**Hand-over note after the visit to a maker of survey instruments**

They sell from a catalogue to surveying offices, quarries and university labs. Their buyers map large sites that have no runway, so they want an electric survey drone that cruises on a fixed wing but takes off and lands vertically. They expect to sell 100 a year.

What it has to do:

- Carry payloads of up to 10 kg, and stay up for 3 hours.
- Weigh no more than 26 kg, ready to fly with their camera.
- Carry that camera looking straight down. It weighs 1 kg and measures 124 x 130 x 70 mm, with a 74 mm lens barrel standing 40 mm out below. It hangs by four M4 threads on 90 x 106 mm, and takes 15 W at 12 V.
- Run at 44.4 V from the packs their buyers already charge: 22.2 V, 30 Ah, 90 x 212 x 64 mm, 2.6 kg each. The number of packs is ours to choose.
- Work from a 5 m square pad, and survive a 3 g landing with full payload.
- Travel in a van with no piece longer than 1.75 m. Two people should have it ready in 15 minutes, without tools.
- Stand mornings at -10 °C, skins at 60 °C in the sun, dust and light showers.

Money and workshop:

- Works cost should stay under 14,000 euros without the camera.
- We are a light fabrication shop, used to sheet work and small machined parts. We have no laminating room, and 100 a year won't pay for steel moulds.

---

## What 10 kg and 3 hours ask for

Stations y run aft from just ahead of the wing root. My parts estimate comes to 29.8 kg with the camera, over the 26 kg target. I therefore size for 39.8 kg, or 390 N, with another 10 kg aboard. The load cases are hover at that weight, a 2 g turn, and a 3 g landing (1,170 N).

Four packs hold 4 x 22.2 x 30 = 2,664 Wh. Six would add 5.2 kg and push each lift motor to 3.7 N m, past its continuous 3.3 N m. Four it is.

| Choice | Taken | Alternative | Why it loses |
|---|---|---|---|
| Lift and cruise | four fixed lift rotors, one pusher | front pair tilts for cruise | a propeller sized for 98 N in hover would give about 15 N in cruise (lift-to-drag 13), and a tilt fault loses both modes |
| Span | 4.2 m | 3 m, same area | induced drag is (4.2/3)² = 1.96 times as high |
| Legs | under the hull | under the booms | each landing bends a wing root with 584 N x 0.51 m = 300 N m |
| Rotor arms | folding | fixed | each inner wing would travel as a cross 1.34 m long |
| Skins | formed ASA | carbon sandwich | lighter, but 24 hand-laid skins would have to be bought in, against the cost aim |

## Hover, and turning in hover

Each rotor lifts 390 / (4 cos 7°) = 98 N. The 27-inch propeller gives 145 N for 4.8 N m, so 98 N takes about 3.25 N m. The motor is rated 3.3 N m, 5 N m peak. Full thrust is 4 x 145 x cos 7° = 576 N, 1.48 times the weight.

The rotors lean 7° outward for yaw. If one rotor's thrust rises by 50 N, its reaction torque is only 1.7 N m. The lean adds 50 x sin 7° x 0.61 m = 3.7 N m in the same direction, and costs 0.7% of lift.

## Arms that fold but don't flap

Each arm turns on a knuckle whose pins are parallel to its rotor's axis, so thrust cannot fold it and the blades pass over the wing. A knurled nut runs over a cone on the fork and squeezes its cheeks onto the tongue, which takes the play out of the pins. At peak thrust the front stub's thread relief (32 mm outside, 28 bore) sees 145 N x 0.469 m = 68 N m, about 50 MPa. Yield is about 480 MPa. Fatigue at the notches and pins is still to be worked out, and the hand-tightened nut's hold under vibration tested.

## Wing joints, and plastic that grows

The panels slide on ground carbon joiners and are drawn in by toggle latches, two at each root and one at each split. In a 2 g turn the centre carries about 350 N m. The 29.9 x 24 joiner then sees 350,000 / 1,535 mm³ = 230 MPa, which I must still check against the supplier's bending strength.

With 145 N on one rotor of a boom and 45 N on the other, the wing is twisted by 100 x 0.61 = 61 N m. Skins and ribs pass this to two spars 130 mm apart, and two plywood side plates take it from their sleeves.

ASA grows far more than carbon. From 20 to -10 °C an inner panel shrinks about 885 x 30 x 0.000095 = 2.5 mm. Ribs and stringers are therefore ASA like the skins. The inner spars are bonded at the root only, with 3.5 mm of end float.

## Landing, batteries and payload

The packs lie forward at y -176 to balance the tail. Payload hangs at y 150, near the estimated centre of gravity at y 136, so it hardly changes trim. Two 3 mm plywood keels join battery bay, legs and pod.

The fin's post is the third foot. Each leg takes about 34% of the landing, 392 N, at 208 mm from its socket. That is 82 N m on 40 x 8 mm, or 192 MPa, against about 480 MPa yield in 7075-T6. If one leg touches first and takes both shares, it sees 384 MPa; at 6 mm it would see about 680 MPa, and yield. Bend radii of 94 mm and more keep forming strain near 4%.

## Controls and cruise drive

An aileron needs about 0.35 N m at 30 m/s (hinge coefficient 0.25). Its servo gives 0.8 N m continuously, through equal 25 mm arms. The pusher takes about 1.7 N m in loaded cruise, against 2.2 N m rated. A belly scoop cools its controller.

## Pieces and processes at 100 a year

| Pieces | Material | Process | What it asks of the shape |
|---|---|---|---|
| Outer skins | ASA, 1 to 1.3 mm | vacuum formed, routed | draft, so closed sections are split in halves |
| Bulkheads, longerons, keels, side plates | birch plywood | laser cut, varnished | flat, with tabs and half laps |
| Ribs, stringers, cove spars | ASA | laser cut | flat |
| Root flanks, saddles, tips, fin, pod shoes | PA12 | powder printed | thin walls, no tooling |
| Ailerons, ruddervators | ASA | sawn from one hollow profile | constant section |
| Knuckles, nuts, leg socket | 7075 | turned, milled | round stock; plate for the socket |
| Legs | 7075 | laser cut, bent | constant thickness |
| Motor mounts | 6061 | turned, milled | one bar, flat tongue |
| Firewall, pod frame, camera plate | 6061 | laser cut | flat |

Spars, joiners, arms and sleeves are bought carbon tube. Motors, controllers, servos, latches, plugs and propellers are bought too.

## Leads that connect themselves

Plugs in the root and split ribs mate as the panels close. Lift current leaves two copper bars, passes the root plug, drops through a round plug into the boom, and runs between the knuckle's pins to the controller under each motor. No lead is unplugged when an arm folds.

## Order of assembly and service

The plywood frame is bonded first, then fitted with electronics while open, then skinned. Wing panels are built on their spars and skinned; tips, control surfaces, saddles and arms follow. In the field: inner wings, outer wings, tail cone and panels, pod, packs, hatches, arms.

The power shelf drops out once the pod is off. The rear hatch uncovers autopilot and pusher controller. Each control surface comes off by one screw at its hinge rod, once its panel is unplugged and its pushrod is freed.

## Check against the brief

| Target | Verdict |
|---|---|
| 10 kg payload | To be tested. Thrust is 1.48 times weight, but the front pair carries slightly more than the rear, about 3.35 N m, just over the continuous rating. Hover must stay short: I need the motor's time limit at that torque for the manual, or else a larger motor. |
| 3 hours | Missed with 10 kg: 1,070 W at the shaft and 85% drive efficiency give about 2 h. With the camera, about 3 h by draining the packs; to be tested, and short once a reserve is kept. More packs add weight, so I must ask the buyer whether less than 3 h will do. |
| 26 kg with camera | Missed: 29.8 kg estimated. This is the price of ASA and plywood. I must also ask whether that weight will do. |
| Camera, 44.4 V, their packs | Met: the camera hangs by its M4 threads on 90 x 106 mm, looks down through an 84 mm window, and draws 1.25 A of the 3 A at 12 V. Four packs, two in series, two in parallel, give 2 x 22.2 = 44.4 V. |
| 5 m pad | It fits, with a 4.2 m span and 0.4 m to spare each side. Holding position in wind is to be tested. |
| 3 g landing | To be tested. The legs see 192 MPa if both touch together, and 384 MPa if one takes both shares, under the yield of about 480 MPa. I still have to work out the keels, and the fin post, which takes the last third. |
| Pieces under 1.75 m | Met: the fuselage is longest at 1.55 m. |
| No tools, 15 minutes | No tools: met, as latches, catches, wing screws and knurled nuts work by hand and the propellers stay on. Time: to be tested. |
| -10 to 60 °C, dust, showers | Dust and showers: missed. Hatches have gaskets, but the cooling inlets are open. Each needs a dust filter and a water trap. I still have to work out how large the filters must be to let enough air through, where the traps drain, and how both are cleaned in the field; then the cooling has to be tested with them. Temperatures: to be tested, above all the packs' capacity at -10 °C and the glued ASA under load at 60 °C. |
| 14,000 euros | Not costed: parts and labour must be priced before release. Formed skins, laser-cut frames, one control-surface profile and stock tubes serve it. |

Other weak spots: losing one lift rotor in hover loses the aircraft. The manual must therefore limit hover to 30 m above the pad and 10 m/s, and keep everyone 50 m away and out of the path on which the aircraft changes to cruise and back. A fall from 30 m takes 2.5 s and carries 25 m at that speed, or 27 m with half the span; the rest is for rotors that still push. How far they can carry it I have yet to work out, and the distance must grow if that is more. Full hover control may twist the wing about 3° at the boom, an estimate still to be tested. The pusher's blades pass 65 mm above the ground, so it must not run in long grass. I have yet to set the autopilot to keep it stopped on the ground, and in hover below 10 m above the pad. The lockout must not act in cruise, which may lead over a pit deeper than the pad.

The model that follows doesn't have the inlets' filters and water traps yet. I won't release it without them, the pusher's lockout and the manual's safe distance, nor before the buyer has accepted the weight and the flight time.

design.py (build123d, millimetres) builds the pieces and their assembly, and ends with product, the parts list, where each made piece names the folder of its shop programs. Its other words: bodies: what moves as one, the first standing still; joins: how the copies of a body hold; joints: a tree, each at 0 in the pose drawn; stops: copies that meet at the end of a range; loops: pins that close a linkage; cables: drawn only; order: each copy with the way it comes from, and how far; show: about six seconds of the product at work; carries: the load of its use; yearly: how many are made in a year; spec: the ratings, loads, sizes and flows of such a product; drives: what moves each axis; tools: tool points with their payload; balances: it walks, flies, swims or balances. Part 1 of 5:

FILE: design.py
"""Electric 4+1 VTOL survey aircraft. X runs along the span (its left is +X), Y aft, Z up."""

import math
from functools import cache
from typing import NamedTuple

from build123d import *


GLUE = 0.17  # bond line between a skin and what lies inside it
BEAD = 0.4  # the same under the two heavier wing skins
NOSE_GAIN = 0.3  # of their wall round the leading edge, where the ribs locate
PARTING = 0.18  # between an upper and a lower shell
SEAM = 0.3  # gap at a field joint or hatch
PLAY = 0.2  # of a tube or tab in a laser-cut or printed hole
ROUTED = 4  # corner radius of a routed window

WATERLINE = 345  # widest line, parting of all shells, and thrust line
HULL = [  # y, half width, height above and depth below the waterline
    (-580, 0, 0, 0), (-530, 60, 46, 50), (-400, 107, 97, 101), (-230, 132, 137, 128), (0, 138, 158, 138), (230, 133, 159, 135),
    (480, 116, 136, 118), (720, 94, 104, 93), (940, 74, 77, 68), (1130, 58, 55, 51), (1310, 43, 40, 40)]
HULL_FULLNESS = 2.5
HULL_DRAFT = 2
HULL_WALL = 1.1
PRINT_WALL = 1
NOSE_Y, NOSE_JOINT, TAIL_JOINT, FIREWALL_Y = HULL[0][0], -395, 930, HULL[-1][0]
DECK = (-38, 495)
REAR_HATCH_END = 830
POD, POD_TOP, POD_CORNER = (-35, 425), 64, 30
KNOB_Y = (-58, 515)
HATCH_SCREW_Y, HATCH_SCREW_Z = (-365, 755), 20
POD_SCREW_Y, POD_SCREW_Z = (60, 310), 35
BUTTON_Y, DECK_HOLE = 240, 12
ANTENNA_Y, ANTENNA, ANTENNA_EDGE = 108, (70, 19), 12  # diameter and height of the dome
ANTENNA_SEAT, ANTENNA_SEAT_WALL, ANTENNA_STUD, COAX_HOLE = (92, 74, 13), 1.5, (12, 8), 8  # across its foot and top, and height
VENT_Y, VENT_Z = 545, 78  # a round breather in the right flank of the rear hatch, over the autopilot
DRAIN_Y, DRAIN_D = (-47, 502), 3  # at the low end of each hatch bay
LUG_INSET, LUG_FACE = 10.5, HULL_WALL + 0.25  # post and face of a wing screw's lug under the skin
POD_BUSH, BUSH_OUT, HANGER, HANGER_INSET = (8, 5.2, 12), 2, (18, 10, 45), 5.5  # a pod screw clamps its bush to the shoe; the hanger's width, inner face and top
SHOE, SHOE_WALL, SHOE_BOSS, SHOE_PAD, SHOE_PLAY = (22, 46), 2, 12, 8, 0.05  # width and height on the keel of the shoe that takes a pod screw
SCOOP_Y, SCOOP_Z, SCOOP_HOLE, BELLY_SCOOP_Y = 5, -78, 16, 745
SCOOP_MOUTH, BELLY_MOUTH, BELLY_INLET = (14, 9), (28, 11), (36, 20)  # half width and height
PITOT_Y, PITOT_Z, PITOT_D, PITOT_LONG = -588, -60, 10, 130
PITOT_SLOT = [(-6, -523), (6, -523), (6, -495), (-6, -495)]

PLY, THIN_PLY, THICK_PLY, STRIP = 4, 3, 6, 1.5
BULKHEADS = {  # front face and thickness
    "nose": (NOSE_JOINT, PLY), "leg": (-210, PLY), "wing": (POD[0] - THICK_PLY, THICK_PLY), "pod": (POD[1], PLY),
    "deck": (DECK[1] - PLY, PLY), "hatch": (REAR_HATCH_END - PLY / 2, PLY), "fin": (889, PLY), "tail": (TAIL_JOINT - THICK_PLY, THICK_PLY)}
RING, LAP = 20, 12  # width of a bulkhead's ring and of its half lap with a longeron
SIDE_PLATE_X, SIDE_PLATE_TABS, TAB = 68, (55, 318), 16
BATTERY_BAY, CENTRE_BAY = 95, SIDE_PLATE_X - PLY / 2  # clear half widths
# Behind the wing each side plate runs on through both rings as a girder, which steps down from the deck to the belly
GIRDER_TOP, GIRDER_SOLE, GIRDER_KNEE, GIRDER_END, GIRDER_CHORD = 106, -84, 612, 724, 20
GIRDER_WINDOWS = [[(439, 5), (535, 5), (439, 61)], [(436, -9), (594, -9), (594, -67), (574, -67)], [(606, -10), (713, -10), (713, -55), (606, -68)]]
DECK_SILL = 6  # a strip on each longeron, behind the pod
POD_WAIST, POD_RAMPS, POD_LAP = 108, ((131, 50), (113, 20)), 19  # the longerons' edge, which the pod's sides pass; width and length of its two ramps, and the half laps there
# Two upright keels run from the battery bay through the wing bulkhead to the end of the pod
KEEL_X, KEEL_CHORD, KEEL_LAP_Z, KEEL_TABS, TRAY_TABS = 98, 18, -60, (20, 370), (-135, -58)  # inner face, and what is left round a window
KEEL_TOP, KEEL_CHIN = [(-300, 14), (-60, 96), (60, 88), (330, 50), (POD[1], 30)], [(-300, -68), (-240, -85)]
KEEL_WINDOWS = [(-276, -226, -58), (-208, -140, -36), (-124, -84, -66), (0, 36, 16), (88, 146, 16), (160, 216, 16), (230, 284, 16)]  # from, to, sill
TRAY_Z, SHELF_Z = -85, -30  # top of the battery tray and of the avionics shelf
POWER_SHELF_END = 284
CLEAT, CLEAT_Y = (9, 20, 9), (0, 250)  # the power shelf is screwed up to these, and drops out once the pod is off
NOSE_SCREWS = [(x, z) for x in (-62, 62) for z in (-62, 60)]
GASKET_WIDE, GASKET_T, GASKET_SQUEEZE = 3, 3, 0.77  # along each hatch's sills and over both its ends


class Rim(NamedTuple):
    start: float
    end: float
    arches: tuple
    tongues: tuple


# Inside each hatch a rim: two rails over the gaskets, two arches, and tongues that stand in slots of the longerons
RIMS = {"Front rim": Rim(-350, -47, (-350, -71), (-245, -126, -54)), "Rear rim": Rim(501, 740, (526, 737), (508, 590, 672))}
RIM_WIDE, RIM_T, RIM_ARCH, RIM_Z = 8, 2, 3, GASKET_T + SEAM
RIM_TONGUE, RIM_TONGUE_INSET, RIM_LEAD_IN = (12, 3, 8), 5.5, 1.6  # length, thickness and depth; its outer face under the skin's

# Undercarriage
LEG_T, LEG_ROOT_W, LEG_FOOT_W = 8, 40, 20
LEG_Y, FOOT_Y = -180, -224
LEG_START, LEG_FLAT = 12, 70
LEG_BENDS = ((94, 36), (320, 36))  # radius of the centre line, angle
LEG_BETWEEN = 10  # straight between the two bends
LEG_SCREW_X = (26, 60)
LEG_SOCKET, LEG_CHANNEL = (2 * KEEL_X, 52, 13), 144
LEG_CHEEK, CHEEK_FILLET, CHEEK_SCREWS = (4, 34), 2, (36, 19)  # thickness and height of the cheeks that are bolted to the keels, and their holes
LEG_Z = TRAY_Z - PLY - LEG_SOCKET[2] + LEG_T / 2
LEG_SLOT = [(86, LEG_Y - 25), (113, LEG_Y - 25), (113, LEG_Y + 23), (86, LEG_Y + 23)]
LEG_BOOT, BOOT_RADIUS, BOOT_TURN = (54, 62), 101, 3  # foam over each slot: across and along; the hull's radius there, and the slant of its lines
BOOT_SLIT = (0.1, -1.6, 10.1, 38.4)  # place and size; it grips the leg, which passes at a slant
FOOT_SOLE = 7
FIN_CHORDS, FIN_THICK, FIN_SHOE, FIN_POST_Y = (152, 62), (24, 16), 14, 880

# Wing and tail


class Planform(NamedTuple):
    lead: float  # y of the leading edge on the centreline
    lead_sweep: float
    trail: float
    trail_sweep: float
    thick: float  # of the chord
    camber: float
    hinge_z: float  # hinge line over the chord plane
    flap: tuple  # span of the control surface
    link: float  # station of its pushrod


WING_Z, ROOT, SPLIT, TIP = 455, 145, 1030, 1880
TAIL_RISE, TAIL_ROOT, TAIL_TIP = 38.5, 92, 500
FACE_RIB = 4  # thickness of the ribs at the field joints
WING = Planform(5, 0.048, 452, -0.067, 0.125, 0.03, 4.5, (1090, TIP), 1420)
TAIL = Planform(948, 0.24, 1266, 0.066, 0.12, 0, 0, (TAIL_ROOT + FACE_RIB, TAIL_TIP), 218)
SKIN = 1
WING_TIP = [  # x, rise, cant, leading and trailing edge
    (1925, 0, 0, 97, 323), (1970, 1, 3, 101, 320), (2005, 5, 11, 110, 317), (2035, 13, 22, 131, 315),
    (2060, 26, 33, 167, 313), (2080, 43, 43, 216, 312), (2093, 58, 49, 264, 311), (2100, 67, 52, 296, 310)]
TAIL_TIP_ROWS = [(535, 0, 0, 1083, 1301), (570, 0, 0, 1114, 1305), (600, 0, 0, 1158, 1312), (622, 0, 0, 1208, 1320), (636, 0, 0, 1258, 1325), (643, 0, 0, 1300, 1323)]
TIP_SPIGOT = 8
BLEND_AHEAD, BLEND_AFT, BLEND_OVER, BLEND_UNDER = 46, 48, 68, 22  # reach of the wing's shoulder on the fuselage
SHOULDER_FIELD, SHOULDER_RADIUS = (315, 195), 160  # half length and half girth of its untrimmed surface, and the radius that the girth is taken on
FLANK_SPLIT, ROOT_FACE = 255, 2  # the flank under each root is in two lengths
SPAR, REAR_SPAR, TAIL_SPAR = (155, 9), (285, 7), (1110, 0)  # y and height
WIRE_WAY, WIRE_SLOT = (220, 9), (56, 20)
TAIL_PIN_Y, TAIL_WIRE_Y = 1185, 1148
TAIL_PIN_D, TAIL_PIN_SPAN, TAIL_PIN_LEAD_IN, TAIL_CATCH_X, TAIL_GROOVE = 10, (62, 156), 3, 78, (4.6, 3.2)
CATCH_REACH = 13.6  # of the plunger's pin, which stands 2.6 deep in the groove
INNER_RIBS, OUTER_RIBS, TAIL_RIBS = (300, 460, 850), (1270, 1690), (150, 350)
# Ribs, stringers and cove spars are ASA like the skins, so that a panel grows as one in the sun; its carbon spars are bonded at the inner end only, and slide in the rest
RIB, TAIL_RIB, STRINGER_T, SPAR_FLOAT, RIB_RIM = 2, 3, 1, 3.5, 6  # the float is what the inner panel shrinks in 45 K; the rim is left round a rib's windows
INNER_STRINGERS = {0.125: (10, 6), **dict.fromkeys((0.26, 0.36, 0.47, 0.585), (12, 9)), **dict.fromkeys((0.69, 0.8, -0.245, -0.385, -0.6, -0.8), (10, 6))}
OUTER_STRINGERS = {**dict.fromkeys((0.2, 0.37, 0.5, 0.62), (8, 5)), **dict.fromkeys((-0.23, -0.39), (6, 4))}
STRINGER_GAP, STRINGER_BEAD = 0.19, 0.46  # bond line under a light and under a heavier skin
# Under a heavier skin a low pad on each stringer keeps the bead from being squeezed out
INNER_PAD, OUTER_PADS, PAD_RAMP = (290, 350), dict(zip(OUTER_STRINGERS, ((1434, 1474), (1434, 1474), (1470, 1510), (1524, 1564)))), 4
COVE_PAD = (440, 480)  # the same on the wing's cove spar, from its inner end
HARD_RIB = 4.5  # thickness of a hard point's two ribs
MID_HINGE = sum(WING.flap) / 2
LATCH_Y, SPLIT_LATCH_Y = (88, 285), 108
LATCH_PIVOT, LATCH_SUNK, LATCH_POCKET, LATCH_FLOOR = 12, 4, 25, 9.5  # pivot from the seam; depth, width and floor of the pocket
LATCH_LONG, CATCH_LONG = 53, 24  # pockets, from the seam
LATCH_SCREWS, CATCH_SCREWS = ((-10, 0), (-28, 0)), ((27.5, -5.5), (27.5, 5.5))
BAIL_D, BAIL_PIVOT, BAIL_HALF = 2.5, (-6.2, 5), 9.5
BAIL_FREE, LATCH_DRAW = 24.2, 1.5  # the bail's reach with slack springs, and their stretch once the ribs have met: 120 N
HOOK_X = BAIL_PIVOT[0] + BAIL_FREE + LATCH_DRAW

# Carbon tubes: outside, inside, length
SPAR_X = ROOT + 0.5
SPAR_TUBE, REAR_TUBE = ((*size, round(SPLIT - FACE_RIB - SPAR_FLOAT - SPAR_X)) for size in ((33, 30), (14, 12)))
SLEEVE, REAR_SLEEVE = (33, 30, 2 * ROOT), (14, 12, 2 * ROOT)
# Joiners are ground on the outside and slide in mandrel-wound bores; each pair of sleeves or spars is bonded while it sits on its joiners
JOINER, REAR_JOINER = (29.9, 24, 810), (11.8, 8, 560)
OUTER_JOINER, OUTER_PIN = (29.9, 27, 450), (11.8, 10, 150)
STOP_PIN, REAR_STOP_PIN = (3, 32), (2, 14)  # across the spars, at the joiners' ends
OUTER_JOINER_X, OUTER_PIN_X, OUTER_SPAR_X = 830, 945, 1160
OUTER_SPAR = (16, 13, TIP + 10 - OUTER_SPAR_X)
TAIL_SPAR_X = 14
TAIL_TUBE = (16, 14, TAIL_TIP + 6 - TAIL_SPAR_X)
# ABS tubes behind the leading edges' seams: outside, inside, and their axis aft of the edge and over the chord plane
NOSE_TUBES = {"Inner nose tube": (8, 7, 5.4, 0.7), "Outer nose tube": (5, 4, 3.95, -0.38), "Tail nose tube": (4, 3, 3.23, 0)}
FIN_POST = (12, 8, WATERLINE + SHELF_Z - 6)

FLAP_CHORD, FLAP_NOSE, FLAP_WALL, FLAP_GAP, FLAP_CAP = 56, 8.3, 0.8, 3.5, 2
HINGE_D, HINGE_PLAY, HINGE_LUG, HINGE_SEAT, HINGE_SLOT = 4, 0.2, 5.5, 14, (6, 7)
HINGE_BUSH, BUSH_HOLE, BUSH_PROUD, CAP_HOLE = (5.5, 4.04, 4), 5.8, 1.1, 4.1  # the rod goes dry through plain bushes and the surface's caps
ROD_PROUD, ROD_FLOAT = 4, 4  # its inner end stands out of the panel's first rib, in a keeper; the float at its tip lets the panel shrink in the cold
KEEPER, KEEPER_TAB, KEEPER_PILOT, KEEPER_WINDOW = (7, 4.5, 5.5), (8, 2), 1.7, (18, 8)  # cup, bore and height; reach and thickness of its tab; its room in the next piece
SKIN_END, COVE = 5.5, 10  # ahead of the hinge line
AILERON_RANGE, RUDDERVATOR_RANGE = 20, 25
LINK, ARM = 73, 25  # pushrod; servo arm and horn
BALL_WIDE, EYE_LONG, ARM_T, HORN_T = 7, 20, 3, 4
SERVO = (33, 36, 15)
SERVO_FACE = -10  # output end of the case, from the pushrod
SERVO_EARS = ((-26, -LINK - 13.5), (-26, -LINK + 29.5))
COVER_CENTRE, COVER, SERVO_RING = (-20, -LINK + 8), (62, 66), 3
COVER_SCREWS = [(COVER_CENTRE[0] + a * 27, COVER_CENTRE[1] + b * 29) for a in (-1, 1) for b in (-1, 1)]

# Booms and rotors
BOOM_X, BOOM_Z, ROTOR_Y, ROTOR_CANT = 654, 420, (-450, 770), 7
BOOM_D, BOOM_SLEEVE_D = 35, 38
ARM_KEY = (3, 4)  # dowels that clock mounts and knuckles, in notches of the tubes
ARM_D, ARM_BORE, ARM_START = 34.95, 32, 52
# Each arm folds inboard at a knuckle, about an axis parallel to its rotor's, so that the blades pass over the wing. Lengths run from the pin toward the wing
KNUCKLE_Y, FOLD = (-42, 482), 90
KNUCKLE_PIN, PIN_PLAY, KNUCKLE_TONGUE, KNUCKLE_PLAY = (6, 12), 0.04, (20, 24), 0.05  # the tongue's width and height, and its play on each face
PIN_SEAT = KNUCKLE_PIN[0] - 0.02  # reamed undersize in the fork's cheeks, whose grip alone keeps the pins in
FORK_D, FORK_BACK, FORK_SPIGOT, FORK_CONE = 39, 16, 36, (17, 26, 37)  # start and end of the cone on its cheeks, and its small diameter
KNUCKLE_THREAD, KNUCKLE_RELIEF, KNUCKLE_NECK = (36, 3), (32, 5), 31  # M36 x 3, which begins at the tongue's root
LOCK_D, LOCK_MOUTH, LOCK_LONG, LOCK_TURNS = 43, 18, 28, 5
LOCK_STOP = LOCK_MOUTH + LOCK_LONG + LOCK_TURNS * KNUCKLE_THREAD[1]
STUB_FLANGE, STUB_SPIGOT, STUB_BORES = (41, 3), (34.85, 34), (31.5, 28)
LEAD_BORE, LEAD_BAY, KNUCKLE_FLOOR = 14, (15, 16), 3  # the leads pass between the two pins, and bend in a bay of the tongue
KNUCKLE_LEADS = ((-1, 3.4), (-1, -3.4), (4.5, 0))  # x and z of the three leads there
STUB_SEAT, KNUCKLE_LEAD_IN, DOWEL_INSET = LOCK_STOP + STUB_FLANGE[1], 0.6, 3
BOOM_SLEEVE = (KNUCKLE_Y[0] + STUB_SEAT, KNUCKLE_Y[1] - STUB_SEAT)
ARM_REACH = [abs(rotor - knuckle) for rotor, knuckle in zip(ROTOR_Y, KNUCKLE_Y)]
ARM_LONG = [reach - ARM_START - FORK_BACK for reach in ARM_REACH]
BOOM_WIRE_Y, BOOM_WIRE_HOLE, BOOM_PLUG_Z = (205, 235), 22, -8
SADDLE = (44, 392)
SADDLE_BOLTS = [(BOOM_X + x, y) for y in (104, 318) for x in (-26, 26)]
SADDLE_BOLT_Z = BOOM_Z + 6  # under their heads
SADDLE_BOSS = 9  # passes through the skin, so that the bolts don't crush it
TONGUE_T, TONGUE_FRONT, TONGUE_ROOT, TONGUE_FILLET = 6, 41, 47, 3
MOUNT_SPIGOT, MOUNT_BORE, MOUNT_FLOOR = 42, 28, ARM_START + 1  # the bore ends behind the tongue's shoulder
MOUNT_LEADS, MOUNT_DOWEL_Y = ((-3.6, -10.2, 6), (3.6, -10.2, 6), (9.2, -7.9, 3.2)), ARM_START + DOWEL_INSET  # x, z and size of the lead holes under the tongue
MOUNT_D, MOUNT_SPIGOT_D, MOUNT_HOLE, MOUNT_SINK = 38, 31.85, 16, 9.2
ESC = (32, 60, 13)
ESC_EARS = ((12, -35), (-12, 35))
MOTOR_POD = [(-23, 26, 49, 50), (-13, 37, 58, 55), (0, 46, 61, 56), (15, 51, 58, 54), (29, 52, 54, 52)]  # z, half width, prow, stern
FIREWALL_T, FIREWALL_SCREW_R = 3, 36.5
FIREWALL_SLOT, FIREWALL_SLOT_R = (24, 11, 5), 26.5  # for cooling air; the lowest takes the motor's leads
PUSHER_ANGLE = 3.5


class Motor(NamedTuple):
    bell: float
    stator: float
    stack: float
    slots: int
    poles: int
    bearing: tuple  # bore, outside, width
    bolts: float  # circle of the four M4 in its base
    pilot: tuple  # diameter and length of what the propeller sits on

    @property
    def seat(self):
        """Height of the propeller's seat over the mounting face."""
        return self.stack + 19


class Propeller(NamedTuple):
    diameter: float
    pitch: float
    steepest: float  # blade angle near the hub
    chord: float
    hub: tuple


LIFT_MOTOR = Motor(92, 81, 20, 24, 28, (15, 24, 5), 35, (10, 8))
PUSHER_MOTOR = Motor(63, 53, 45, 12, 14, (10, 19, 5), 30, (8, 28))
LIFT_PROPELLER, PUSHER_PROPELLER = Propeller(686, 305, 24, 66, (36, 11)), Propeller(559, 305, 30, 48, (34, 14))
PROPELLER_BOLTS = 23
BLADE = [(0.03, 0.42), (0.09, 0.46), (0.17, 0.7), (0.27, 0.94), (0.38, 1), (0.52, 0.93), (0.66, 0.79), (0.8, 0.62), (0.92, 0.45), (0.98, 0.32), (1, 0.16)]  # radius, chord

# Supply, boards and payload
BATTERY, BATTERY_Y, STRAP_Y, STRAP = (90, 212, 64), -176, (-240, -105), (25, 1.5)
BATTERY_STOP_Y = [BATTERY_Y + side * (BATTERY[1] / 2 + 1 + PLY / 2) for side in (-1, 1)]
STOP_TAB, STOP_GAP, STOP_TOP, STOP_SILL = (40, 60), 68, 18, 15
BATTERY_PLUG_X, BATTERY_PLUG_Z = (-51, -17, 17, 51), 78
BATTERY_PLUG, WING_PLUG, SERVO_PLUG = (22, 11, 16), (46, 16, 16), (14, 8, 10)  # width, height, depth
PLUG_GRIP, PLUG_LEAD_IN = 0.04, 0.8  # of a plug in its socket
BOOM_PLUG = (18, 9, 26)  # diameter, and length of plug and socket
POWER_BOARD, POWER_BOARD_Y, STANDOFF = (112, 128), 34, 10
POWER_HOLES = [(x, y) for x in (-51, 51) for y in (-59, -12, 59)]
CARRIER, CARRIER_Y, CARRIER_HOLES = (90, 120), 585, (78, 108)
BOARD_T = 1.6
AUTOPILOT, AUTOPILOT_HOLES = (38, 38, 22), 30
BUS_BAR, BUS_X, BUS_Y, BUS_POSTS, BUS_HIGH = (20, 140, 2), 24, 195, (-63, 63), 20
BUS_LUGS, POST_THREAD = (-43, 12, 38, 51), 7  # lug screws along a bar; depth of a post's two blind inserts


class Lug(NamedTuple):
    gauge: int  # AWG of the lead that it is crimped on
    barrel: float
    bore: float
    palm: float
    high: float


LUGS, LUG_REACH = {"Cable lug": Lug(8, 7, 4.5, 1.5, 16), "Pusher lug": Lug(10, 5.5, 3.5, 1.2, 14), "Feed lug": Lug(18, 3.3, 1.7, 0.8, 11)}, 10
LEAD_LUGS = {"packs": "Cable lug", "wings": "Cable lug", "pusher": "Pusher lug", **dict.fromkeys("ABC", "Feed lug")}
BUS_LEADS = {  # under each screw of the plus and the minus bar: the lug that points inward, and on it the one that points outward
    1: (("packs", "packs"), ("wings", "wings"), ("pusher", "A"), ("C", "B")), -1: (("packs", "packs"), ("pusher", "A"), ("wings", "wings"), ("C", "B"))}
FUSE_X, FUSE_Y, FUSE_HOLDER, FUSE_CAP, FUSE_NUT = 48, {"A": 254, "B": 272, "C": 236}, (12, 45), (15, 4), (3, 14)  # one for each feed of the power board, changed from below
SENSOR_Y, COMPASS_Y, COMPASS_Z = 176, -480, PITOT_Z + 10
PUSHER_ESC_Y, SPREADER, DUCT = 780, (52, 82, 3), (44, 22, 725)  # width, height and front wall of the duct over the pusher's controller
TRUNK_END, TRUNK_FLANGE, DUCT_LEADS = 762, 3, ((4, 6), (-4, 6), (10, 2.5))  # x and size of the lead holes in that wall
DUCT_LEAD_Z = SHELF_Z + SPREADER[2] + 7
CAMERA, CAMERA_Y, CAMERA_DAMPERS, LENS_HOLE, LENS_CORNER = (124, 130, 70), 150, (90, 106), 84, 30
POD_FRAME_Z, POD_FRAME_T, POD_RAIL = -9, 4, [(POD[0] + 9, 124), (60, 123), (85, 110), (215, 110), (240, 119), (310, 114), (POD[1] - 9, 109)]  # y and x of the rail's inner edge
POD_BEAD, POD_LAND, FORMER_LAND = 1, (165, 205), 6  # elastic bond line round the pod frame, and the lands that set it on each side and on each former
CAMERA_WEB, CAMERA_PLATE_X, PLATE_SINK, LENS_D, LENS_SEAL_Z = 18, 116, 6.9, 74, -127
SMALL_DAMPER, BIG_DAMPER = (10, 3, 5), (15, 4, 9)  # size, thread, waist
TAIL_SPIGOT_END, TAIL_PLUG_Z, TAIL_VENT = 966, -20, (22, 72, 44)  # height, width and depth of the air way
# The cone's collar slides on a straight spigot and has one stop, its face on the tail bulkhead; former and plug keep clear lengthwise
CONE_COLLAR, COLLAR_LANDS, SPIGOT_WALL, SPIGOT_PLAY, SPIGOT_LEAD_IN = 1.6, (3, 10), 1.4, 0.3, 2
FORMER_Y, TAIL_PLUG_Y, SEAM_STRIP = TAIL_SPIGOT_END + 1.5, TAIL_SPIGOT_END + 0.7, 12
# On each flank a square catch lies against the tail bulkhead, and holds the groove of a pin of the cone
CONE_CATCH, CONE_CATCH_Z, CONE_CATCH_PROUD, CATCH_BUTTON, CATCH_STROKE = (26, 26, 28), -23, 1.5, 18, 2.7
CONE_CATCH_Y = BULKHEADS["tail"][0] - CONE_CATCH[0] / 2
CONE_PIN_DEEP, PIN_PILLAR, FLUTE_PLAY = 18, 14, 0.6  # the pin under the catch's face; its pillar in the collar runs in a flute of the spigot
SPIGOT_INSET = HULL_WALL + GLUE + CONE_COLLAR + SPIGOT_PLAY
CONE_END, TAIL_RING = FIREWALL_Y - FIREWALL_T, (10, 68)  # length and bore
POWER_PADS = {"A": (-9, 55), "B": (5, 55), "C": (48.5, 42), "avionics": (-28, 55), "payload": (36, 55), "sensor": (20, 55),
              "right aileron": (-34.5, -13), "right ruddervator": (-9.5, -13), "left ruddervator": (15.5, -13), "left aileron": (40.5, -13)}
CARRIER_PADS = {"supply": (0, -52), "left wing": (26, -52), "right wing": (-26, -52), "airspeed": (-39, -32), "arming": (39, -32), "payload": (39, -12),
                "receiver": (39, 30), "satellite": (-24, 52), "radio": (24, 52), "tail": (-7, 52), "pusher": (9, 52)}

BUTTON_HEAD, CAP_HEAD = {3: (5.7, 1.65), 4: (7.6, 2.2), 5: (9.5, 2.75)}, {3: (5.5, 3), 4: (7, 4), 5: (8.5, 5)}
LOW, HIGH = (Align.CENTER, Align.CENTER, Align.MIN), (Align.CENTER, Align.CENTER, Align.MAX)
HULL_FRAME, WING_FRAME = Pos(0, 0, WATERLINE), Pos(0, 0, WING_Z)
TAIL_FRAME = HULL_FRAME * Rot(0, -TAIL_RISE, 0)


# Curves and places

def curve(point, start, end, steps):
    """A spline through point(t), with its true direction at both ends."""
    step, near = (end - start) / steps, (end - start) * 1e-5
    ways = [(point(start + near) - point(start)) * (step / near), (point(end) - point(end - near)) * (step / near)]
    return Edge.make_spline([point(start + k * step) for k in range(steps + 1)], ways, parameters=list(range(steps + 1)), scale=False)


def closed(*parts):
    """A wire through edges and points, with straight lines where they don't meet."""
    ends = [(p.start_point(), p.end_point()) if isinstance(p, Edge) else (Vector(p), Vector(p)) for p in parts]
    edges = []
    for part, (_, end), (start, _) in zip(parts, ends, ends[1:] + ends[:1]):
        edges += [part] if isinstance(part, Edge) else []
        edges += [Edge.make_line(end, start)] if (start - end).length > 1e-5 else []
    return Wire(edges)


def spread(start, end, step):
    count = max(round(abs(end - start) / step), 1)
    return [start + (end - start) * k / count for k in range(count + 1)]


def twin(place, flip):
    """The mirrored place on the other side, for a piece that is symmetric along its own axis flip."""
    plane = Plane(place)
    origin, x, z = (Vector(-v.X, v.Y, v.Z) for v in (plane.origin, plane.x_dir, plane.z_dir))
    return Plane(origin, x_dir=-x if flip == "x" else x, z_dir=-z if flip == "z" else z).location


def both(places, flip="y"):
    """Left places, then the right ones."""
    places = places if isinstance(places, list) else [places]
    return places + [twin(p, flip) for p in places]


def mirrored(part):
    with BuildPart() as other:
        add(part)
        mirror(about=Plane.YZ, mode=Mode.REPLACE)
    return other.part


def rounded(corners, radius):
    with BuildSketch() as outline:
        Polygon(*corners, align=None)
        fillet(outline.vertices(), radius)
    return outline.sketch.face() if outline.sketch.face().normal_at().Z > 0 else -outline.sketch.face()


def flat(wire):
    face = Face(wire)
    return face if face.normal_at().Z > 0 else -face


def rod(place, d, start, end):
    """A cylinder along the Z of a place."""
    return Solid.make_cylinder(d / 2, end - start, Plane(place).offset(start))


def grid(sizes):
    return [(a * sizes[0] / 2, b * sizes[1] / 2) for a in (-1, 1) for b in (-1, 1)]


def circle_of(d, count=4):
    return [(d / 2 * math.cos(a := 2 * math.pi * (k + 0.5) / count), d / 2 * math.sin(a)) for k in range(count)]


UPSIDE_DOWN, ALONG_X, AFT, FORWARD = Rot(180, 0, 0), Plane.YZ.location, Rot(-90, 0, 0), Rot(90, 0, 0)


# The fuselage's surface, about the waterline

@cache
def hull_bends():
    """Second derivatives of the natural spline through HULL, which runs on the root of the distance from the nose."""
    u = [math.sqrt(row[0] - NOSE_Y) for row in HULL]
    bends = [[0.0] * 3 for _ in u]
    for _ in range(40):
        for k in range(1, len(u) - 1):
            a, b = u[k] - u[k - 1], u[k + 1] - u[k]
            for i in range(3):
                kink = (HULL[k + 1][i + 1] - HULL[k][i + 1]) / b - (HULL[k][i + 1] - HULL[k - 1][i + 1]) / a
                bends[k][i] = (6 * kink - a * bends[k - 1][i] - b * bends[k + 1][i]) / (2 * (a + b))
    return u, bends


def hull_sizes(y, inset=0):
    """Half width, height and depth at y, inset below the outer surface."""
    if inset:
        return [v - inset * math.hypot(1, (w - v) / 0.1) for v, w in zip(hull_sizes(y), hull_sizes(y + 0.1))]
    knots, bends = hull_bends()
    u = math.sqrt(y - NOSE_Y)
    k = min(sum(u > v for v in knots[1:]), len(knots) - 2)
    h = knots[k + 1] - knots[k]
    b = (u - knots[k]) / h
    a = 1 - b
    return [a * HULL[k][i + 1] + b * HULL[k + 1][i + 1] + ((a**3 - a) * bends[k][i] + (b**3 - b) * bends[k + 1][i]) * h * h / 6 for i in range(3)]


def hull_x(y, z, inset=0):
    wide, high, deep = hull_sizes(y, inset)
    rise = min(abs(z) / (high if z > 0 else deep), 1)
    return (wide - math.tan(math.radians(HULL_DRAFT)) * abs(z)) * (1 - rise**HULL_FULLNESS) ** (1 / HULL_FULLNESS)


def hull_z(y, x, side, inset=0):
    low, high = 0, hull_sizes(y, inset)[1 if side > 0 else 2]
    for _ in range(30):
        middle = (low + high) / 2
        low, high = (middle, high) if hull_x(y, side * middle, inset) > abs(x) else (low, middle)
    return side * low


def hull_arc(sizes, side, place):
    """Half a section, above (1) or below (-1) the waterline; place turns (x, z) into a point."""
    wide, high = sizes[0], sizes[1 if side > 0 else 2]

    def point(turn):
        c, s = math.cos(turn), abs(math.sin(turn))
        full = (abs(c) ** HULL_FULLNESS + s**HULL_FULLNESS) ** (1 / HULL_FULLNESS)
        return place((wide - math.tan(math.radians(HULL_DRAFT)) * high * s / full) * c / full, side * high * s / full)

    return curve(point, *((0, math.pi) if side > 0 else (math.pi, 0)), 20)


def hull_body(stations, inset=0):
    return Solid.make_loft([closed(*(hull_arc(hull_sizes(y, inset), side, lambda x, z: Vector(x, y, z)) for side in (1, -1))) for y in stations])


def hull_skin(start, end, side):
    """The shell above or below the waterline between two stations."""
    def section(y):
        outer, inner = (hull_arc(hull_sizes(y, inset), side, lambda x, z: Vector(x, y, z)) for inset in (0, HULL_WALL))
        return closed(outer, inner.reversed())

    return Solid.make_loft([section(y) for y in spread(start, end, min(40, (end - start) / 4))])


def nose_stations(end):
    return [NOSE_Y + (end - NOSE_Y) * share for share in (0.002, 0.012, 0.035, 0.07, 0.12, 0.19, 0.27, 0.36, 0.46, 0.56, 0.67, 0.78, 0.89, 1)]


def nose_skin(end):
    stations = nose_stations(end)
    return hull_body(stations) - hull_body([stations[0] + HULL_WALL, *stations[2:-1], end + 2], HULL_WALL)


def hull_outline(start, thick, inset=HULL_WALL + GLUE):
    """The section that a flat frame of that thickness may fill."""
    sizes = list(map(min, hull_sizes(start, inset), hull_sizes(start + thick, inset)))
    return flat(closed(*(hull_arc(sizes, side, Vector) for side in (1, -1))))


def hull_edge(start, end, z, inset, side=1):
    """The plan line of the skin at a height."""
    return curve(lambda y: Vector(side * hull_x(y, z, inset), y), start, end, max(round(abs(end - start) / 50), 4))


def flank(y, z):
    """A place on the left flank: Z points out, X aft."""
    at = Vector(hull_x(y, z), y, z)
    aft, up = Vector(hull_x(y + 0.1, z), y + 0.1, z) - at, Vector(hull_x(y, z + 0.1), y, z + 0.1) - at
    return Plane(at, x_dir=aft, z_dir=aft.cross(up)).location


def level_flank(y, z):
    """The same place with a level Z."""
    place = Plane(flank(y, z))
    return Plane(place.origin, x_dir=place.x_dir, z_dir=place.x_dir.cross(Vector(0, 0, 1))).location


def section_flank(y, z):
    """The same place with its Z in the plane of the section."""
    return Plane((hull_x(y, z), y, z), x_dir=(0, 1, 0), z_dir=(0.1, 0, hull_x(y, z) - hull_x(y, z + 0.1))).location


def spine(y):
    """A place on top of the fuselage: Z points out."""
    high = hull_sizes(y)[1]
    return Plane((0, y, high), x_dir=(1, 0, 0), z_dir=(0, high - hull_sizes(y + 1)[1], 1)).location


def belly(y):
    """A place under the fuselage: Z points down."""
    return Pos(0, y, -hull_sizes(y)[2]) * UPSIDE_DOWN


# The surface of the wing and of a tail panel, about its chord plane

def foil(plan, chord, u, inset=0):
    """A point (aft, up) of the section: u is 0 at the nose, 1 and -1 at the upper and lower trailing edge."""
    def outer(u):
        s = u * u
        half = 5 * plan.thick * (0.2969 * abs(u) - 0.126 * s - 0.3516 * s**2 + 0.2843 * s**3 - 0.1036 * s**4)
        return Vector(chord * s, chord * 4.8 * plan.camber * s * (1 - s) * (1 - 0.35 * s) + math.copysign(chord * half + SKIN * s, u))

    way = (outer(u + 1e-6) - outer(u - 1e-6)).normalized()
    return outer(u) + Vector(way.Y, -way.X) * inset


def lead(plan, x):
    return plan.lead + plan.lead_sweep * x


def chord(plan, x):
    return plan.trail + plan.trail_sweep * x - lead(plan, x)


def hinge_y(plan, x):
    return lead(plan, x) + chord(plan, x) - FLAP_CHORD


def foil_point(plan, x, u, inset=0):
    p = foil(plan, chord(plan, x), u, inset)
    return Vector(x, lead(plan, x) + p.X, p.Y)


def foil_u(plan, x, y):
    return math.sqrt((y - lead(plan, x)) / chord(plan, x))


def foil_z(plan, x, y, side, inset=0):
    u = foil_u(plan, x, y)
    return foil_point(plan, x, side * foil_u(plan, x, 2 * y - foil_point(plan, x, side * u, inset).Y), inset).Z


def foil_wire(point, end=1):
    return closed(curve(point, -end, 0, 14), curve(point, 0, end, 14))


def panel_body(plan, start, end, inset=0, share=1):
    """The panel as a solid, inset under its skin and cut off at a share of the chord."""
    return Solid.make_loft([foil_wire(lambda u: foil_point(plan, x, u, inset), math.sqrt(share)) for x in (start, end)], True)


def heavy_side(plan, x):
    """The heavier skin lies under the inner wing and over the outer one; the tail has none."""
    return (plan is WING) * (1 if x > SPLIT else -1)


def skin_inside(plan, x, side):
    """The inner line of a skin, which meets the chord plane at both edges."""
    short = foil_point(plan, x, side, SKIN) - Vector(x, lead(plan, x) + chord(plan, x) - SKIN, 0)
    gain = NOSE_GAIN * (side == heavy_side(plan, x))
    return curve(lambda u: foil_point(plan, x, side * u, SKIN + gain * math.exp(-((u / 0.25) ** 6))) - short * u**12, 0, 1, 16)


def panel_skin(plan, start, end, side):
    def section(x):
        outer = curve(lambda u: foil_point(plan, x, side * u), 0, 1, 16)
        return closed(outer, (x, lead(plan, x) + chord(plan, x), 0), skin_inside(plan, x, side).reversed())

    return Solid.make_loft([section(x) for x in (start, end)], True)


def rib_outline(plan, x, thick, end=None, wall=0):
    """A rib from x outward, in (y, z), up to y = end or to where it gets too thin."""
    x += thick
    end = end or lead(plan, x) + chord(plan, x) - 20
    heavy = heavy_side(plan, x)

    def point(u):
        inset = SKIN + GLUE + wall + abs(heavy) * (BEAD - GLUE) * math.exp(-((min(u * heavy, 0) / 0.1) ** 2))
        return Vector(*tuple(foil_point(plan, x, u, inset))[1:])

    under, over = (side * foil_u(plan, x, 2 * end - point(side * foil_u(plan, x, end)).X) for side in (-1, 1))
    return flat(closed(curve(point, under, 0, 14), curve(point, 0, over, 14)))


def on_skin(plan, x, y, side, way=1):
    """A place on a skin: Z points out, X along the span."""
    slope = foil_z(plan, x, y + 0.5, side) - foil_z(plan, x, y - 0.5, side)
    return Plane((x, y, foil_z(plan, x, y, side)), x_dir=(way, 0, 0), z_dir=(0, -side * slope, side)).location


# The shoulder: one surface from the wing's root over the fuselage's back, or down its flank, about the wing's chord plane

WING_LIFT = WING_Z - WATERLINE


def hull_turn(y, z, inset):
    """The angle at which a section's arc reaches a height."""
    rise = z / hull_sizes(y, inset)[1]
    return math.atan2(rise, (1 - rise**HULL_FULLNESS) ** (1 / HULL_FULLNESS))


def round_hull(y, girth, inset):
    """A point of the hull, so far round it from the chord plane."""
    (wide, high, _), turn = hull_sizes(y, inset), hull_turn(y, WING_LIFT, inset) + girth / SHOULDER_RADIUS
    c, s = math.cos(turn), math.sin(turn)
    full = (abs(c) ** HULL_FULLNESS + abs(s) ** HULL_FULLNESS) ** (1 / HULL_FULLNESS)
    return Vector((wide - math.tan(math.radians(HULL_DRAFT)) * high * s / full) * c / full, y, high * s / full - WING_LIFT)


def shoulder_point(t, u, inset=0):
    """t is 0 on the root's section, 1 where the blend has run out into the hull, and 2 at the edge of the field; u is the section's."""
    root, s = foil_point(WING, ROOT, u, inset), u * u
    if inset:
        root -= (foil_point(WING, ROOT, math.copysign(1, u), inset) - Vector(ROOT, lead(WING, ROOT) + chord(WING, ROOT) - inset, 0)) * u**12
    start = Vector(root.Y, SHOULDER_RADIUS * (hull_turn(root.Y, WING_LIFT + root.Z, inset) - hull_turn(root.Y, WING_LIFT, inset)))
    reach = Vector(BLEND_AFT * s**3 - BLEND_AHEAD * (1 - s) ** 4, 2.6 * u * (1 - s) * (BLEND_OVER if u > 0 else BLEND_UNDER))
    c, n = (f(math.pi * u * (0.6 + 0.4 * s)) for f in (math.cos, math.sin))
    edge = Vector(sum(DECK) / 2, start.Y * s**6) + Vector(-SHOULDER_FIELD[0] * c, SHOULDER_FIELD[1] * n) / (c**4 + n**4) ** 0.25
    spread_out, beyond = t * t / (1 + 0.5 * t * t) * 1.5, max(t - 1, 0) ** 3
    spot = start + reach * spread_out + (edge - start - reach * 2) * beyond
    return round_hull(spot.X, spot.Y, inset) + Vector((ROOT - round_hull(start.X, start.Y, inset).X) * max(1 - t, 0) ** 2.4, 0, 0)


def shoulder_line(t, side, inset=0):
    return curve(lambda u: shoulder_point(t, side * max(u, 1e-9), inset), 0, 1, 28)


SHOULDER_STEPS = (0, 0.08, 0.17, 0.27, 0.38, 0.5, 0.62, 0.75, 0.88, 1.02, 1.16, 1.29, 1.4, 1.5, 1.58, 1.65, 1.71, 1.77, 1.82, 1.87, 1.92, 1.96, 2)


@cache
def shoulder(side):
    """The left half's skin above (1) or below (-1) the chord plane, between the hatches."""
    lines = [[shoulder_line(t, side, inset) for inset in (0, HULL_WALL)] for t in SHOULDER_STEPS]
    heels = [Vector(outer.end_point().X, outer.end_point().Y) for outer, _ in lines]
    sections = [closed(outer, heel, inner.reversed()) for (outer, inner), heel in zip(lines, heels)]
    ends = [Face(sections[0]), Face.make_surface_from_curves(*lines[-1]), Face(closed(heels[-1], *(line.end_point() for line in lines[-1])))]
    with BuildPart() as skin:
        add(Solid(Shell([*Shell.make_loft(sections).faces(), *ends])).fix())
        for y, way in zip(DECK, (1, -1)):
            split(bisect_by=Plane((0, y, 0), z_dir=(0, way, 0)))
        split(bisect_by=Plane.YZ if side > 0 else Plane.XY.offset(PARTING / 2 - WING_LIFT))
        split(bisect_by=Plane((0, 0, side * PARTING / 2), z_dir=(0, 0, side)))
    return skin.part


def halve(test, low, high):
    """Where a test turns from true to false."""
    for _ in range(22):
        low, high = ((low + high) / 2, high) if test((low + high) / 2) else (low, (low + high) / 2)
    return low


def shoulder_z(x, y, inset=0):
    """Its height over the chord plane."""
    def over(u):
        return shoulder_point(halve(lambda t: shoulder_point(t, u, inset).X > x, 0, 2), u, inset)

    return over(halve(lambda u: over(u).Y < y, 0, 1)).Z


def hinge(plan, x):
    """A place on the hinge line: X along it, Y aft."""
    return Plane((x, hinge_y(plan, x), plan.hinge_z), x_dir=(1, plan.trail_sweep, 0), z_dir=(0, 0, 1)).location


def hinge_long(plan):
    return (plan.flap[1] - plan.flap[0]) * math.hypot(1, plan.trail_sweep)


def first_face(plan):
    """Of the panel that carries a control surface."""
    return SPLIT if plan is WING else TAIL_ROOT + SEAM


def keeper_spot(plan, share=0):
    """On that face, in (y, z): the hinge rod (0), its keeper's screw (1), or between them."""
    return hinge_y(plan, first_face(plan) - ROD_PROUD / 2) - share * KEEPER_TAB[0], plan.hinge_z


def droop(plan):
    """Turns a control surface about its hinge so that its edge lies in the chord plane."""
    return Rot(-math.degrees(math.asin(plan.hinge_z / FLAP_CHORD)), 0, 0)


def latch_place(seam, y, side):
    """Pivot of a latch on the floor of its pocket; X points inboard, to the catch."""
    return on_skin(WING, seam + LATCH_LONG, y, side, -1) * Pos(LATCH_LONG - LATCH_PIVOT, 0, -LATCH_SUNK)


def cover_screws(plan):
    spots = [(hinge(plan, plan.link) * Pos(x, y)).position for x, y in COVER_SCREWS]
    return [on_skin(plan, p.X, p.Y, -1) for p in spots]


def cover_window(plan, grow):
    corners = [(COVER_CENTRE[0] + a * (COVER[0] / 2 + grow), COVER_CENTRE[1] + b * (COVER[1] / 2 + grow)) for a, b in ((-1, -1), (1, -1), (1, 1), (-1, 1))]
    return [tuple((hinge(plan, plan.link) * Pos(*c)).position)[:2] for c in corners]


def latch_notch(seam, y, long):
    """The notch in a skin's end over a latch (long > 0) or a catch; it begins in the air."""
    start, end = sorted((seam - math.copysign(3 * ROUTED, long), seam + long))
    return [(start, y - LATCH_POCKET / 2), (end, y - LATCH_POCKET / 2), (end, y + LATCH_POCKET / 2), (start, y + LATCH_POCKET / 2)]


def flap_notch(plan, start):
    end = plan.flap[1] + 3 * ROUTED
    return [(start, hinge_y(plan, start) - SKIN_END), (end, hinge_y(plan, end) - SKIN_END), (end, hinge_y(plan, end) + FLAP_CHORD + 15), (start, hinge_y(plan, start) + FLAP_CHORD + 15)]


ROOT_LATCHES = [latch_place(ROOT, y, 1) for y in LATCH_Y]
SPLIT_LATCH = latch_place(SPLIT, SPLIT_LATCH_Y, -1)
HATCH_SCREWS = [flank(y, HATCH_SCREW_Z) for y in HATCH_SCREW_Y]
POD_SCREWS = [level_flank(y, POD_SCREW_Z) for y in POD_SCREW_Y]
SCOOP = flank(SCOOP_Y, SCOOP_Z)
CONE_CATCH_FACE = section_flank(CONE_CATCH_Y, CONE_CATCH_Z) * Pos(0, 0, CONE_CATCH_PROUD)
CONE_PINS = [(p.position.X, p.position.Z) for p in both(CONE_CATCH_FACE * Pos(0, 0, -CONE_PIN_DEEP))]
DECK_FRAME = Pos(0, 0, -WING_LIFT)  # the waterline, from the wing's chord plane
PITOT = Pos(0, 0, PITOT_Z) * AFT
TAIL_CATCH = Pos(TAIL_CATCH_X, TAIL_PIN_Y, -16) * UPSIDE_DOWN


# Formed skins

class Panel(NamedTuple):
    start: float
    end: float
    side: int  # above or below the parting
    windows: tuple = ()  # corners and corner radius, routed square to the parting
    holes: tuple = ()  # place and diameter, drilled
    plan: Planform = None  # of a wing or tail skin
    ports: tuple = ()  # place, size and corner radius of a square hole, routed along its own axis


def pair(corners):
    return [corners, [(-x, y) for x, y in corners[::-1]]]


def drilled(places, d):
    return [(p, d) for p in places]


def under_wing(x, y):
    return Pos(x, y, foil_z(WING, x, y, -1)) * UPSIDE_DOWN


def under_stub(y):
    """Where a tail panel's chord plane meets the skin; Z runs along the panel."""
    panel, low, high = Rot(0, -TAIL_RISE, 0), 0, TAIL_ROOT
    while high - low > 0.1:
        middle = (panel * Pos((low + high) / 2, y)).position
        low, high = ((low + high) / 2, high) if hull_x(y, middle.Z) > middle.X else (low, (low + high) / 2)
    return panel * Pos(low, y) * ALONG_X


LENS_WINDOW, BELLY_WINDOW = ([(a * wide / 2, y + b * long / 2) for a, b in ((-1, -1), (1, -1), (1, 1), (-1, 1))]
                             for y, wide, long in ((CAMERA_Y, LENS_HOLE, LENS_HOLE), (BELLY_SCOOP_Y, *BELLY_INLET)))
NOSE_TOP = Panel(NOSE_Y, NOSE_JOINT - SEAM, 1)
NOSE_BOTTOM = Panel(NOSE_Y, NOSE_JOINT - SEAM, -1, [(PITOT_SLOT, ROUTED)])
FRONT_HULL = Panel(NOSE_JOINT, POD[0], -1, [(c, ROUTED) for c in pair(LEG_SLOT)], [(belly(DRAIN_Y[0]), DRAIN_D)])
POD_SHELL = Panel(POD[0] + SEAM, POD[1] - SEAM, -1, [(LENS_WINDOW, LENS_CORNER)], [(SCOOP, SCOOP_HOLE), *drilled(POD_SCREWS, POD_BUSH[0] + PLAY)])

REAR_HULL = Panel(POD[1], TAIL_JOINT, -1, [(BELLY_WINDOW, ROUTED)], [(belly(FIN_POST_Y), FIN_POST[0] + 1), (belly(DRAIN_Y[1]), DRAIN_D)],
                  ports=[(place, CONE_CATCH[0] + 2 * PLAY, ROUTED + PLAY) for place in both(CONE_CATCH_FACE)])
FRONT_HATCH = Panel(NOSE_JOINT + SEAM, DECK[0] - SEAM, 1, [], drilled(both(HATCH_SCREWS[0]), 5.5) + [(spine(KNOB_Y[0]), 6.6)])
WING_SHOULDER = Panel(-ROOT, ROOT, 1, [(notch, ROUTED) for y in LATCH_Y for notch in pair(latch_notch(ROOT, y, -CATCH_LONG))],
                      [(DECK_FRAME * spine(ANTENNA_Y), COAX_HOLE), (DECK_FRAME * spine(BUTTON_Y), DECK_HOLE + PLAY)], WING)
VENT = twin(flank(VENT_Y, VENT_Z), "y")
REAR_HATCH = Panel(DECK[1] + SEAM, REAR_HATCH_END - SEAM, 1, [], drilled(both(HATCH_SCREWS[1]), 5.5) + [(spine(KNOB_Y[1]), 6.6), (VENT, DECK_HOLE + PLAY)])
REAR_DECK = Panel(REAR_HATCH_END, TAIL_JOINT, 1)
CONE_TOP = Panel(TAIL_JOINT + SEAM, CONE_END - GLUE, 1, [], drilled(both(under_stub(TAIL_SPAR[0])), TAIL_TUBE[0] + 1) + drilled(both(under_stub(TAIL_WIRE_Y)), 12))
CONE_BOTTOM = Panel(TAIL_JOINT + SEAM, CONE_END - GLUE, -1)
INNER_TOP = Panel(ROOT + SEAM, SPLIT, 1, [(latch_notch(ROOT, y, LATCH_LONG), ROUTED) for y in LATCH_Y], plan=WING)
INNER_BOTTOM = Panel(ROOT + SEAM, SPLIT, -1, [(latch_notch(SPLIT, SPLIT_LATCH_Y, -CATCH_LONG), ROUTED)],
                     drilled([under_wing(*p) for p in SADDLE_BOLTS], SADDLE_BOSS + 0.5) + drilled([under_wing(BOOM_X, y) for y in BOOM_WIRE_Y], BOOM_WIRE_HOLE), WING)
OUTER_TOP = Panel(SPLIT + SEAM, TIP - GLUE, 1, [(flap_notch(WING, WING.flap[0]), ROUTED)], plan=WING)
OUTER_BOTTOM = Panel(SPLIT + SEAM, TIP - GLUE, -1, [*OUTER_TOP.windows, (cover_window(WING, SEAM), ROUTED), (latch_notch(SPLIT, SPLIT_LATCH_Y, LATCH_LONG), ROUTED)], plan=WING)
TAIL_TOP = Panel(TAIL_ROOT + SEAM, TAIL_TIP - GLUE, 1, [(flap_notch(TAIL, TAIL_ROOT - 3 * ROUTED), ROUTED)], plan=TAIL)
TAIL_BOTTOM = Panel(TAIL_ROOT + SEAM, TAIL_TIP - GLUE, -1, [*TAIL_TOP.windows, (cover_window(TAIL, SEAM), ROUTED)], plan=TAIL)


def trimmed(blank, panel):
    with BuildPart() as skin:
        add(blank)
        for corners, radius in panel.windows:
            extrude(rounded(corners, radius), amount=200, both=True, mode=Mode.SUBTRACT)
        for place, size, radius in panel.ports:
            with BuildSketch(place):
                RectangleRounded(size, size, radius)
            extrude(amount=-8, mode=Mode.SUBTRACT)
        for place, d in panel.holes:
            add(rod(place, d, -6, 4), mode=Mode.SUBTRACT)
    return skin.part


def formed(panel):
    with BuildPart() as blank:
        add(panel_skin(panel.plan, *panel[:3]) if panel.plan else nose_skin(panel.end) if panel.start == NOSE_Y else hull_skin(*panel[:3]))
        split(bisect_by=Plane((0, 0, panel.side * PARTING / 2), z_dir=(0, 0, panel.side)))
    return trimmed(blank.part, panel)


@cache
def whole_shoulder():
    with BuildPart() as skin:
        add(shoulder(1))
        mirror(about=Plane.YZ)
    return skin.part


def make_wing_shoulder():
    """One skin from root to root, in which the wing and the fuselage's back run into each other."""
    return trimmed(whole_shoulder(), WING_SHOULDER)


def pod_outline(grow=0):
    """The pod from the side, in (y, z); its lower corners lie in the air."""
    front, back, top = POD_SHELL.start - grow, POD_SHELL.end + grow, POD_TOP + grow
    return rounded([(front, -200), (back, -200), (back, top), (front, top)], POD_CORNER + grow)


@cache
def make_left_pod_shell():
    """From the keel to just under the wing. It is widest at the waterline, and so is in two halves"""
    with BuildPart() as blank:
        add(hull_body(spread(POD[0] - 5, POD[1] + 5, 40)))
        add(hull_body(spread(POD[0] - 10, POD[1] + 10, 40), HULL_WALL), mode=Mode.SUBTRACT)
        extrude(Plane.YZ.offset(PARTING / 2) * pod_outline(), amount=200, mode=Mode.INTERSECT)
    return trimmed(blank.part, POD_SHELL)


def make_right_pod_shell(): return mirrored(make_left_pod_shell())
def make_nose_top(): return formed(NOSE_TOP)
def make_nose_bottom(): return formed(NOSE_BOTTOM)
def make_front_hull(): return formed(FRONT_HULL)
def make_rear_hull(): return formed(REAR_HULL)
def make_front_hatch(): return formed(FRONT_HATCH)
def make_rear_hatch(): return formed(REAR_HATCH)
def make_rear_deck(): return formed(REAR_DECK)
def make_cone_top(): return formed(CONE_TOP)
def make_cone_bottom(): return formed(CONE_BOTTOM)
def make_left_inner_top_skin(): return formed(INNER_TOP)
def make_left_inner_bottom_skin(): return formed(INNER_BOTTOM)
def make_left_outer_top_skin(): return formed(OUTER_TOP)
def make_left_outer_bottom_skin(): return formed(OUTER_BOTTOM)
def make_left_tail_top_skin(): return formed(TAIL_TOP)
def make_left_tail_bottom_skin(): return formed(TAIL_BOTTOM)
def make_right_inner_top_skin(): return mirrored(formed(INNER_TOP))
def make_right_inner_bottom_skin(): return mirrored(formed(INNER_BOTTOM))
def make_right_outer_top_skin(): return mirrored(formed(OUTER_TOP))
def make_right_outer_bottom_skin(): return mirrored(formed(OUTER_BOTTOM))
def make_right_tail_top_skin(): return mirrored(formed(TAIL_TOP))
def make_right_tail_bottom_skin(): return mirrored(formed(TAIL_BOTTOM))


# Printed parts of the outside

def stub_body(inset=0, end=1):
    """The root of a tail panel, which flares into the cone."""
    def section(x, flare):
        grown = TAIL._replace(lead=TAIL.lead - 1.2 * flare, trail=TAIL.trail + flare, thick=TAIL.thick * (1 + flare / 20))
        return foil_wire(lambda u: foil_point(grown, x, u, inset), end)

    return Solid.make_loft([section(TAIL_ROOT - 18 * k - (1.3 * inset if k == 0 else 0), 1.3 * k * k) for k in range(4)])


@cache
def make_left_tail_stub():
    seats = [(Pos(0, TAIL_SPAR[0]) * ALONG_X, TAIL_TUBE[0], 40), (Pos(0, TAIL_PIN_Y) * ALONG_X, TAIL_PIN_D, 40)]
    with BuildPart() as stub:
        add(stub_body())
        add(stub_body(1.2, 0.96), mode=Mode.SUBTRACT)
        add([rod(place, d + 5, inner, TAIL_ROOT - 1) for place, d, inner in seats])
        add(rod(TAIL_CATCH, 13, -13, 0))
        add(Rot(0, TAIL_RISE, 0) * hull_body(spread(TAIL_JOINT, FIREWALL_Y, 40), -GLUE), mode=Mode.SUBTRACT)
        for place, d, inner in seats:
            add(rod(place, d + PLAY, inner, TAIL_ROOT + 1), mode=Mode.SUBTRACT)
            add(Solid.make_cone(d / 2, d / 2 + 1.5, 1.5, Plane(place).offset(TAIL_ROOT - 1)), mode=Mode.SUBTRACT)
        add([rod(TAIL_CATCH, 7, -9, 1), rod(TAIL_CATCH, 3.4, -14, -8)], mode=Mode.SUBTRACT)
        with Locations(Pos(TAIL_ROOT, TAIL_WIRE_Y) * ALONG_X):
            Box(SERVO_PLUG[0] + PLAY, SERVO_PLUG[1] + PLAY, 12, mode=Mode.SUBTRACT)
        with BuildSketch(Plane.YZ.offset(TAIL_ROOT)):
            with Locations(keeper_spot(TAIL, 0.5)):
                SlotOverall(*KEEPER_WINDOW)
        extrude(amount=-KEEPER[2] - 1, mode=Mode.SUBTRACT)
    return stub.part


def make_right_tail_stub(): return mirrored(make_left_tail_stub())


def fin_section(z, inset=0, end=1):
    share = (z + WATERLINE - FIN_SHOE) / (WATERLINE - hull_sizes(TAIL_JOINT - FIN_CHORDS[0])[2] - FIN_SHOE)
    long, thick = (b + (a - b) * share for a, b in (FIN_CHORDS, FIN_THICK))
    plan = TAIL._replace(thick=thick / long)
    return foil_wire(lambda u: Vector((p := foil(plan, long, u, inset)).Y, TAIL_JOINT - 2 - long + p.X, z), end)


def make_fin():
    low, high = FIN_SHOE - WATERLINE, -55
    post = Pos(0, FIN_POST_Y)
    with BuildPart() as fin:
        add(Solid.make_loft([fin_section(z) for z in spread(low, high, 140)]))
        add(Solid.make_loft([fin_section(z, PRINT_WALL, 0.95) for z in spread(low + 30, high + 1, 120)]), mode=Mode.SUBTRACT)
        add(rod(post, FIN_POST[0] + PLAY, low - 1, high), mode=Mode.SUBTRACT)
        add(hull_body(spread(TAIL_JOINT - 200, TAIL_JOINT + 10, 35), -GLUE), mode=Mode.SUBTRACT)
    return fin.part


def make_fin_shoe():
    with BuildPart() as shoe:
        with BuildSketch():
            with Locations((0, TAIL_JOINT - 2 - FIN_CHORDS[1] / 2 - FIN_POST_Y)):
                SlotOverall(FIN_CHORDS[1] + 2, FIN_THICK[1] + 2, rotation=90)
        extrude(amount=FIN_SHOE)
        fillet(shoe.edges().group_by(Axis.Z)[0], 5)
        add(rod(Pos(), FIN_POST[0] + PLAY, 6, FIN_SHOE), mode=Mode.SUBTRACT)
    return shoe.part


def catch_well(place):
    """The section of the well round a root catch, in its latch's (x, z), up to the shoulder's skin."""
    def under_skin_at(along):
        spots = [(place * Pos(along, across, LATCH_SUNK)).position for across in (-LATCH_POCKET / 2 - 2, 0, LATCH_POCKET / 2 + 2)]
        return min((place.inverse() * Pos(p.X, p.Y, shoulder_z(p.X, p.Y, HULL_WALL + BEAD))).position.Z for p in spots)

    start, end = LATCH_PIVOT, LATCH_PIVOT + CATCH_LONG + 2
    return flat(closed((start, -2), (end, -2), *((along, under_skin_at(along)) for along in spread(end, start, 7))))


@cache
def root_flank():
    """The shoulder's underside down to the pod, with the root's face and the wells of its two catches; about the wing's chord plane."""
    def section(inset, start, end):
        return [curve(lambda u: Vector(*tuple(foil_point(WING, ROOT, u, inset))[1:]), a, b, 14) for a, b in ((start, 0), (0, end)) if a != b]

    face = Plane.YZ.offset(ROOT)
    with BuildPart() as side:
        extrude(face * flat(closed(*section(HULL_WALL / 2, -0.995, 0))), amount=-ROOT_FACE)
        split(bisect_by=Plane.XY.offset(-BEAD), keep=Keep.BOTTOM)
        extrude(face * flat(closed(*section(HULL_WALL + BEAD, -0.98, 0.98))), amount=-ROOT_FACE)
        add(shoulder(-1))
        extrude(DECK_FRAME * (Plane.YZ * pod_outline(SEAM)), amount=200, mode=Mode.SUBTRACT)
        for place in ROOT_LATCHES:
            extrude(place * (Plane.XZ * catch_well(place)), amount=LATCH_POCKET / 2 + 2, both=True)
            add([rod(place * Pos(*spot), 7, -LATCH_FLOOR, -1) for spot in CATCH_SCREWS])
            with Locations(place * Pos(LATCH_PIVOT + CATCH_LONG / 2 - 1, 0)):
                Box(CATCH_LONG + 2, LATCH_POCKET, 20, align=LOW, mode=Mode.SUBTRACT)
            add([rod(place * Pos(*spot), 2.3, -LATCH_FLOOR - 1, 1) for spot in CATCH_SCREWS], mode=Mode.SUBTRACT)
        with BuildSketch(face):
            for spot, tube in ((SPAR, SLEEVE), (REAR_SPAR, REAR_SLEEVE)):
                with Locations(spot):
                    Circle((tube[0] + PLAY) / 2)
            with Locations(WIRE_WAY):
                Rectangle(WING_PLUG[0] + PLAY, WING_PLUG[1] + PLAY)
        extrude(amount=2 * ROOT_FACE, both=True, mode=Mode.SUBTRACT)
    return side.part


def flank_length(keep):
    with BuildPart() as length:
        add(root_flank())
        split(bisect_by=Plane.XZ.offset(-FLANK_SPLIT), keep=keep)
    return length.part


def make_left_front_flank(): return flank_length(Keep.TOP)
def make_left_rear_flank(): return flank_length(Keep.BOTTOM)
def make_right_front_flank(): return mirrored(make_left_front_flank())
def make_right_rear_flank(): return mirrored(make_left_rear_flank())


ANTENNA_FOOT = DECK_FRAME * Pos(0, ANTENNA_Y, hull_sizes(ANTENNA_Y)[1])
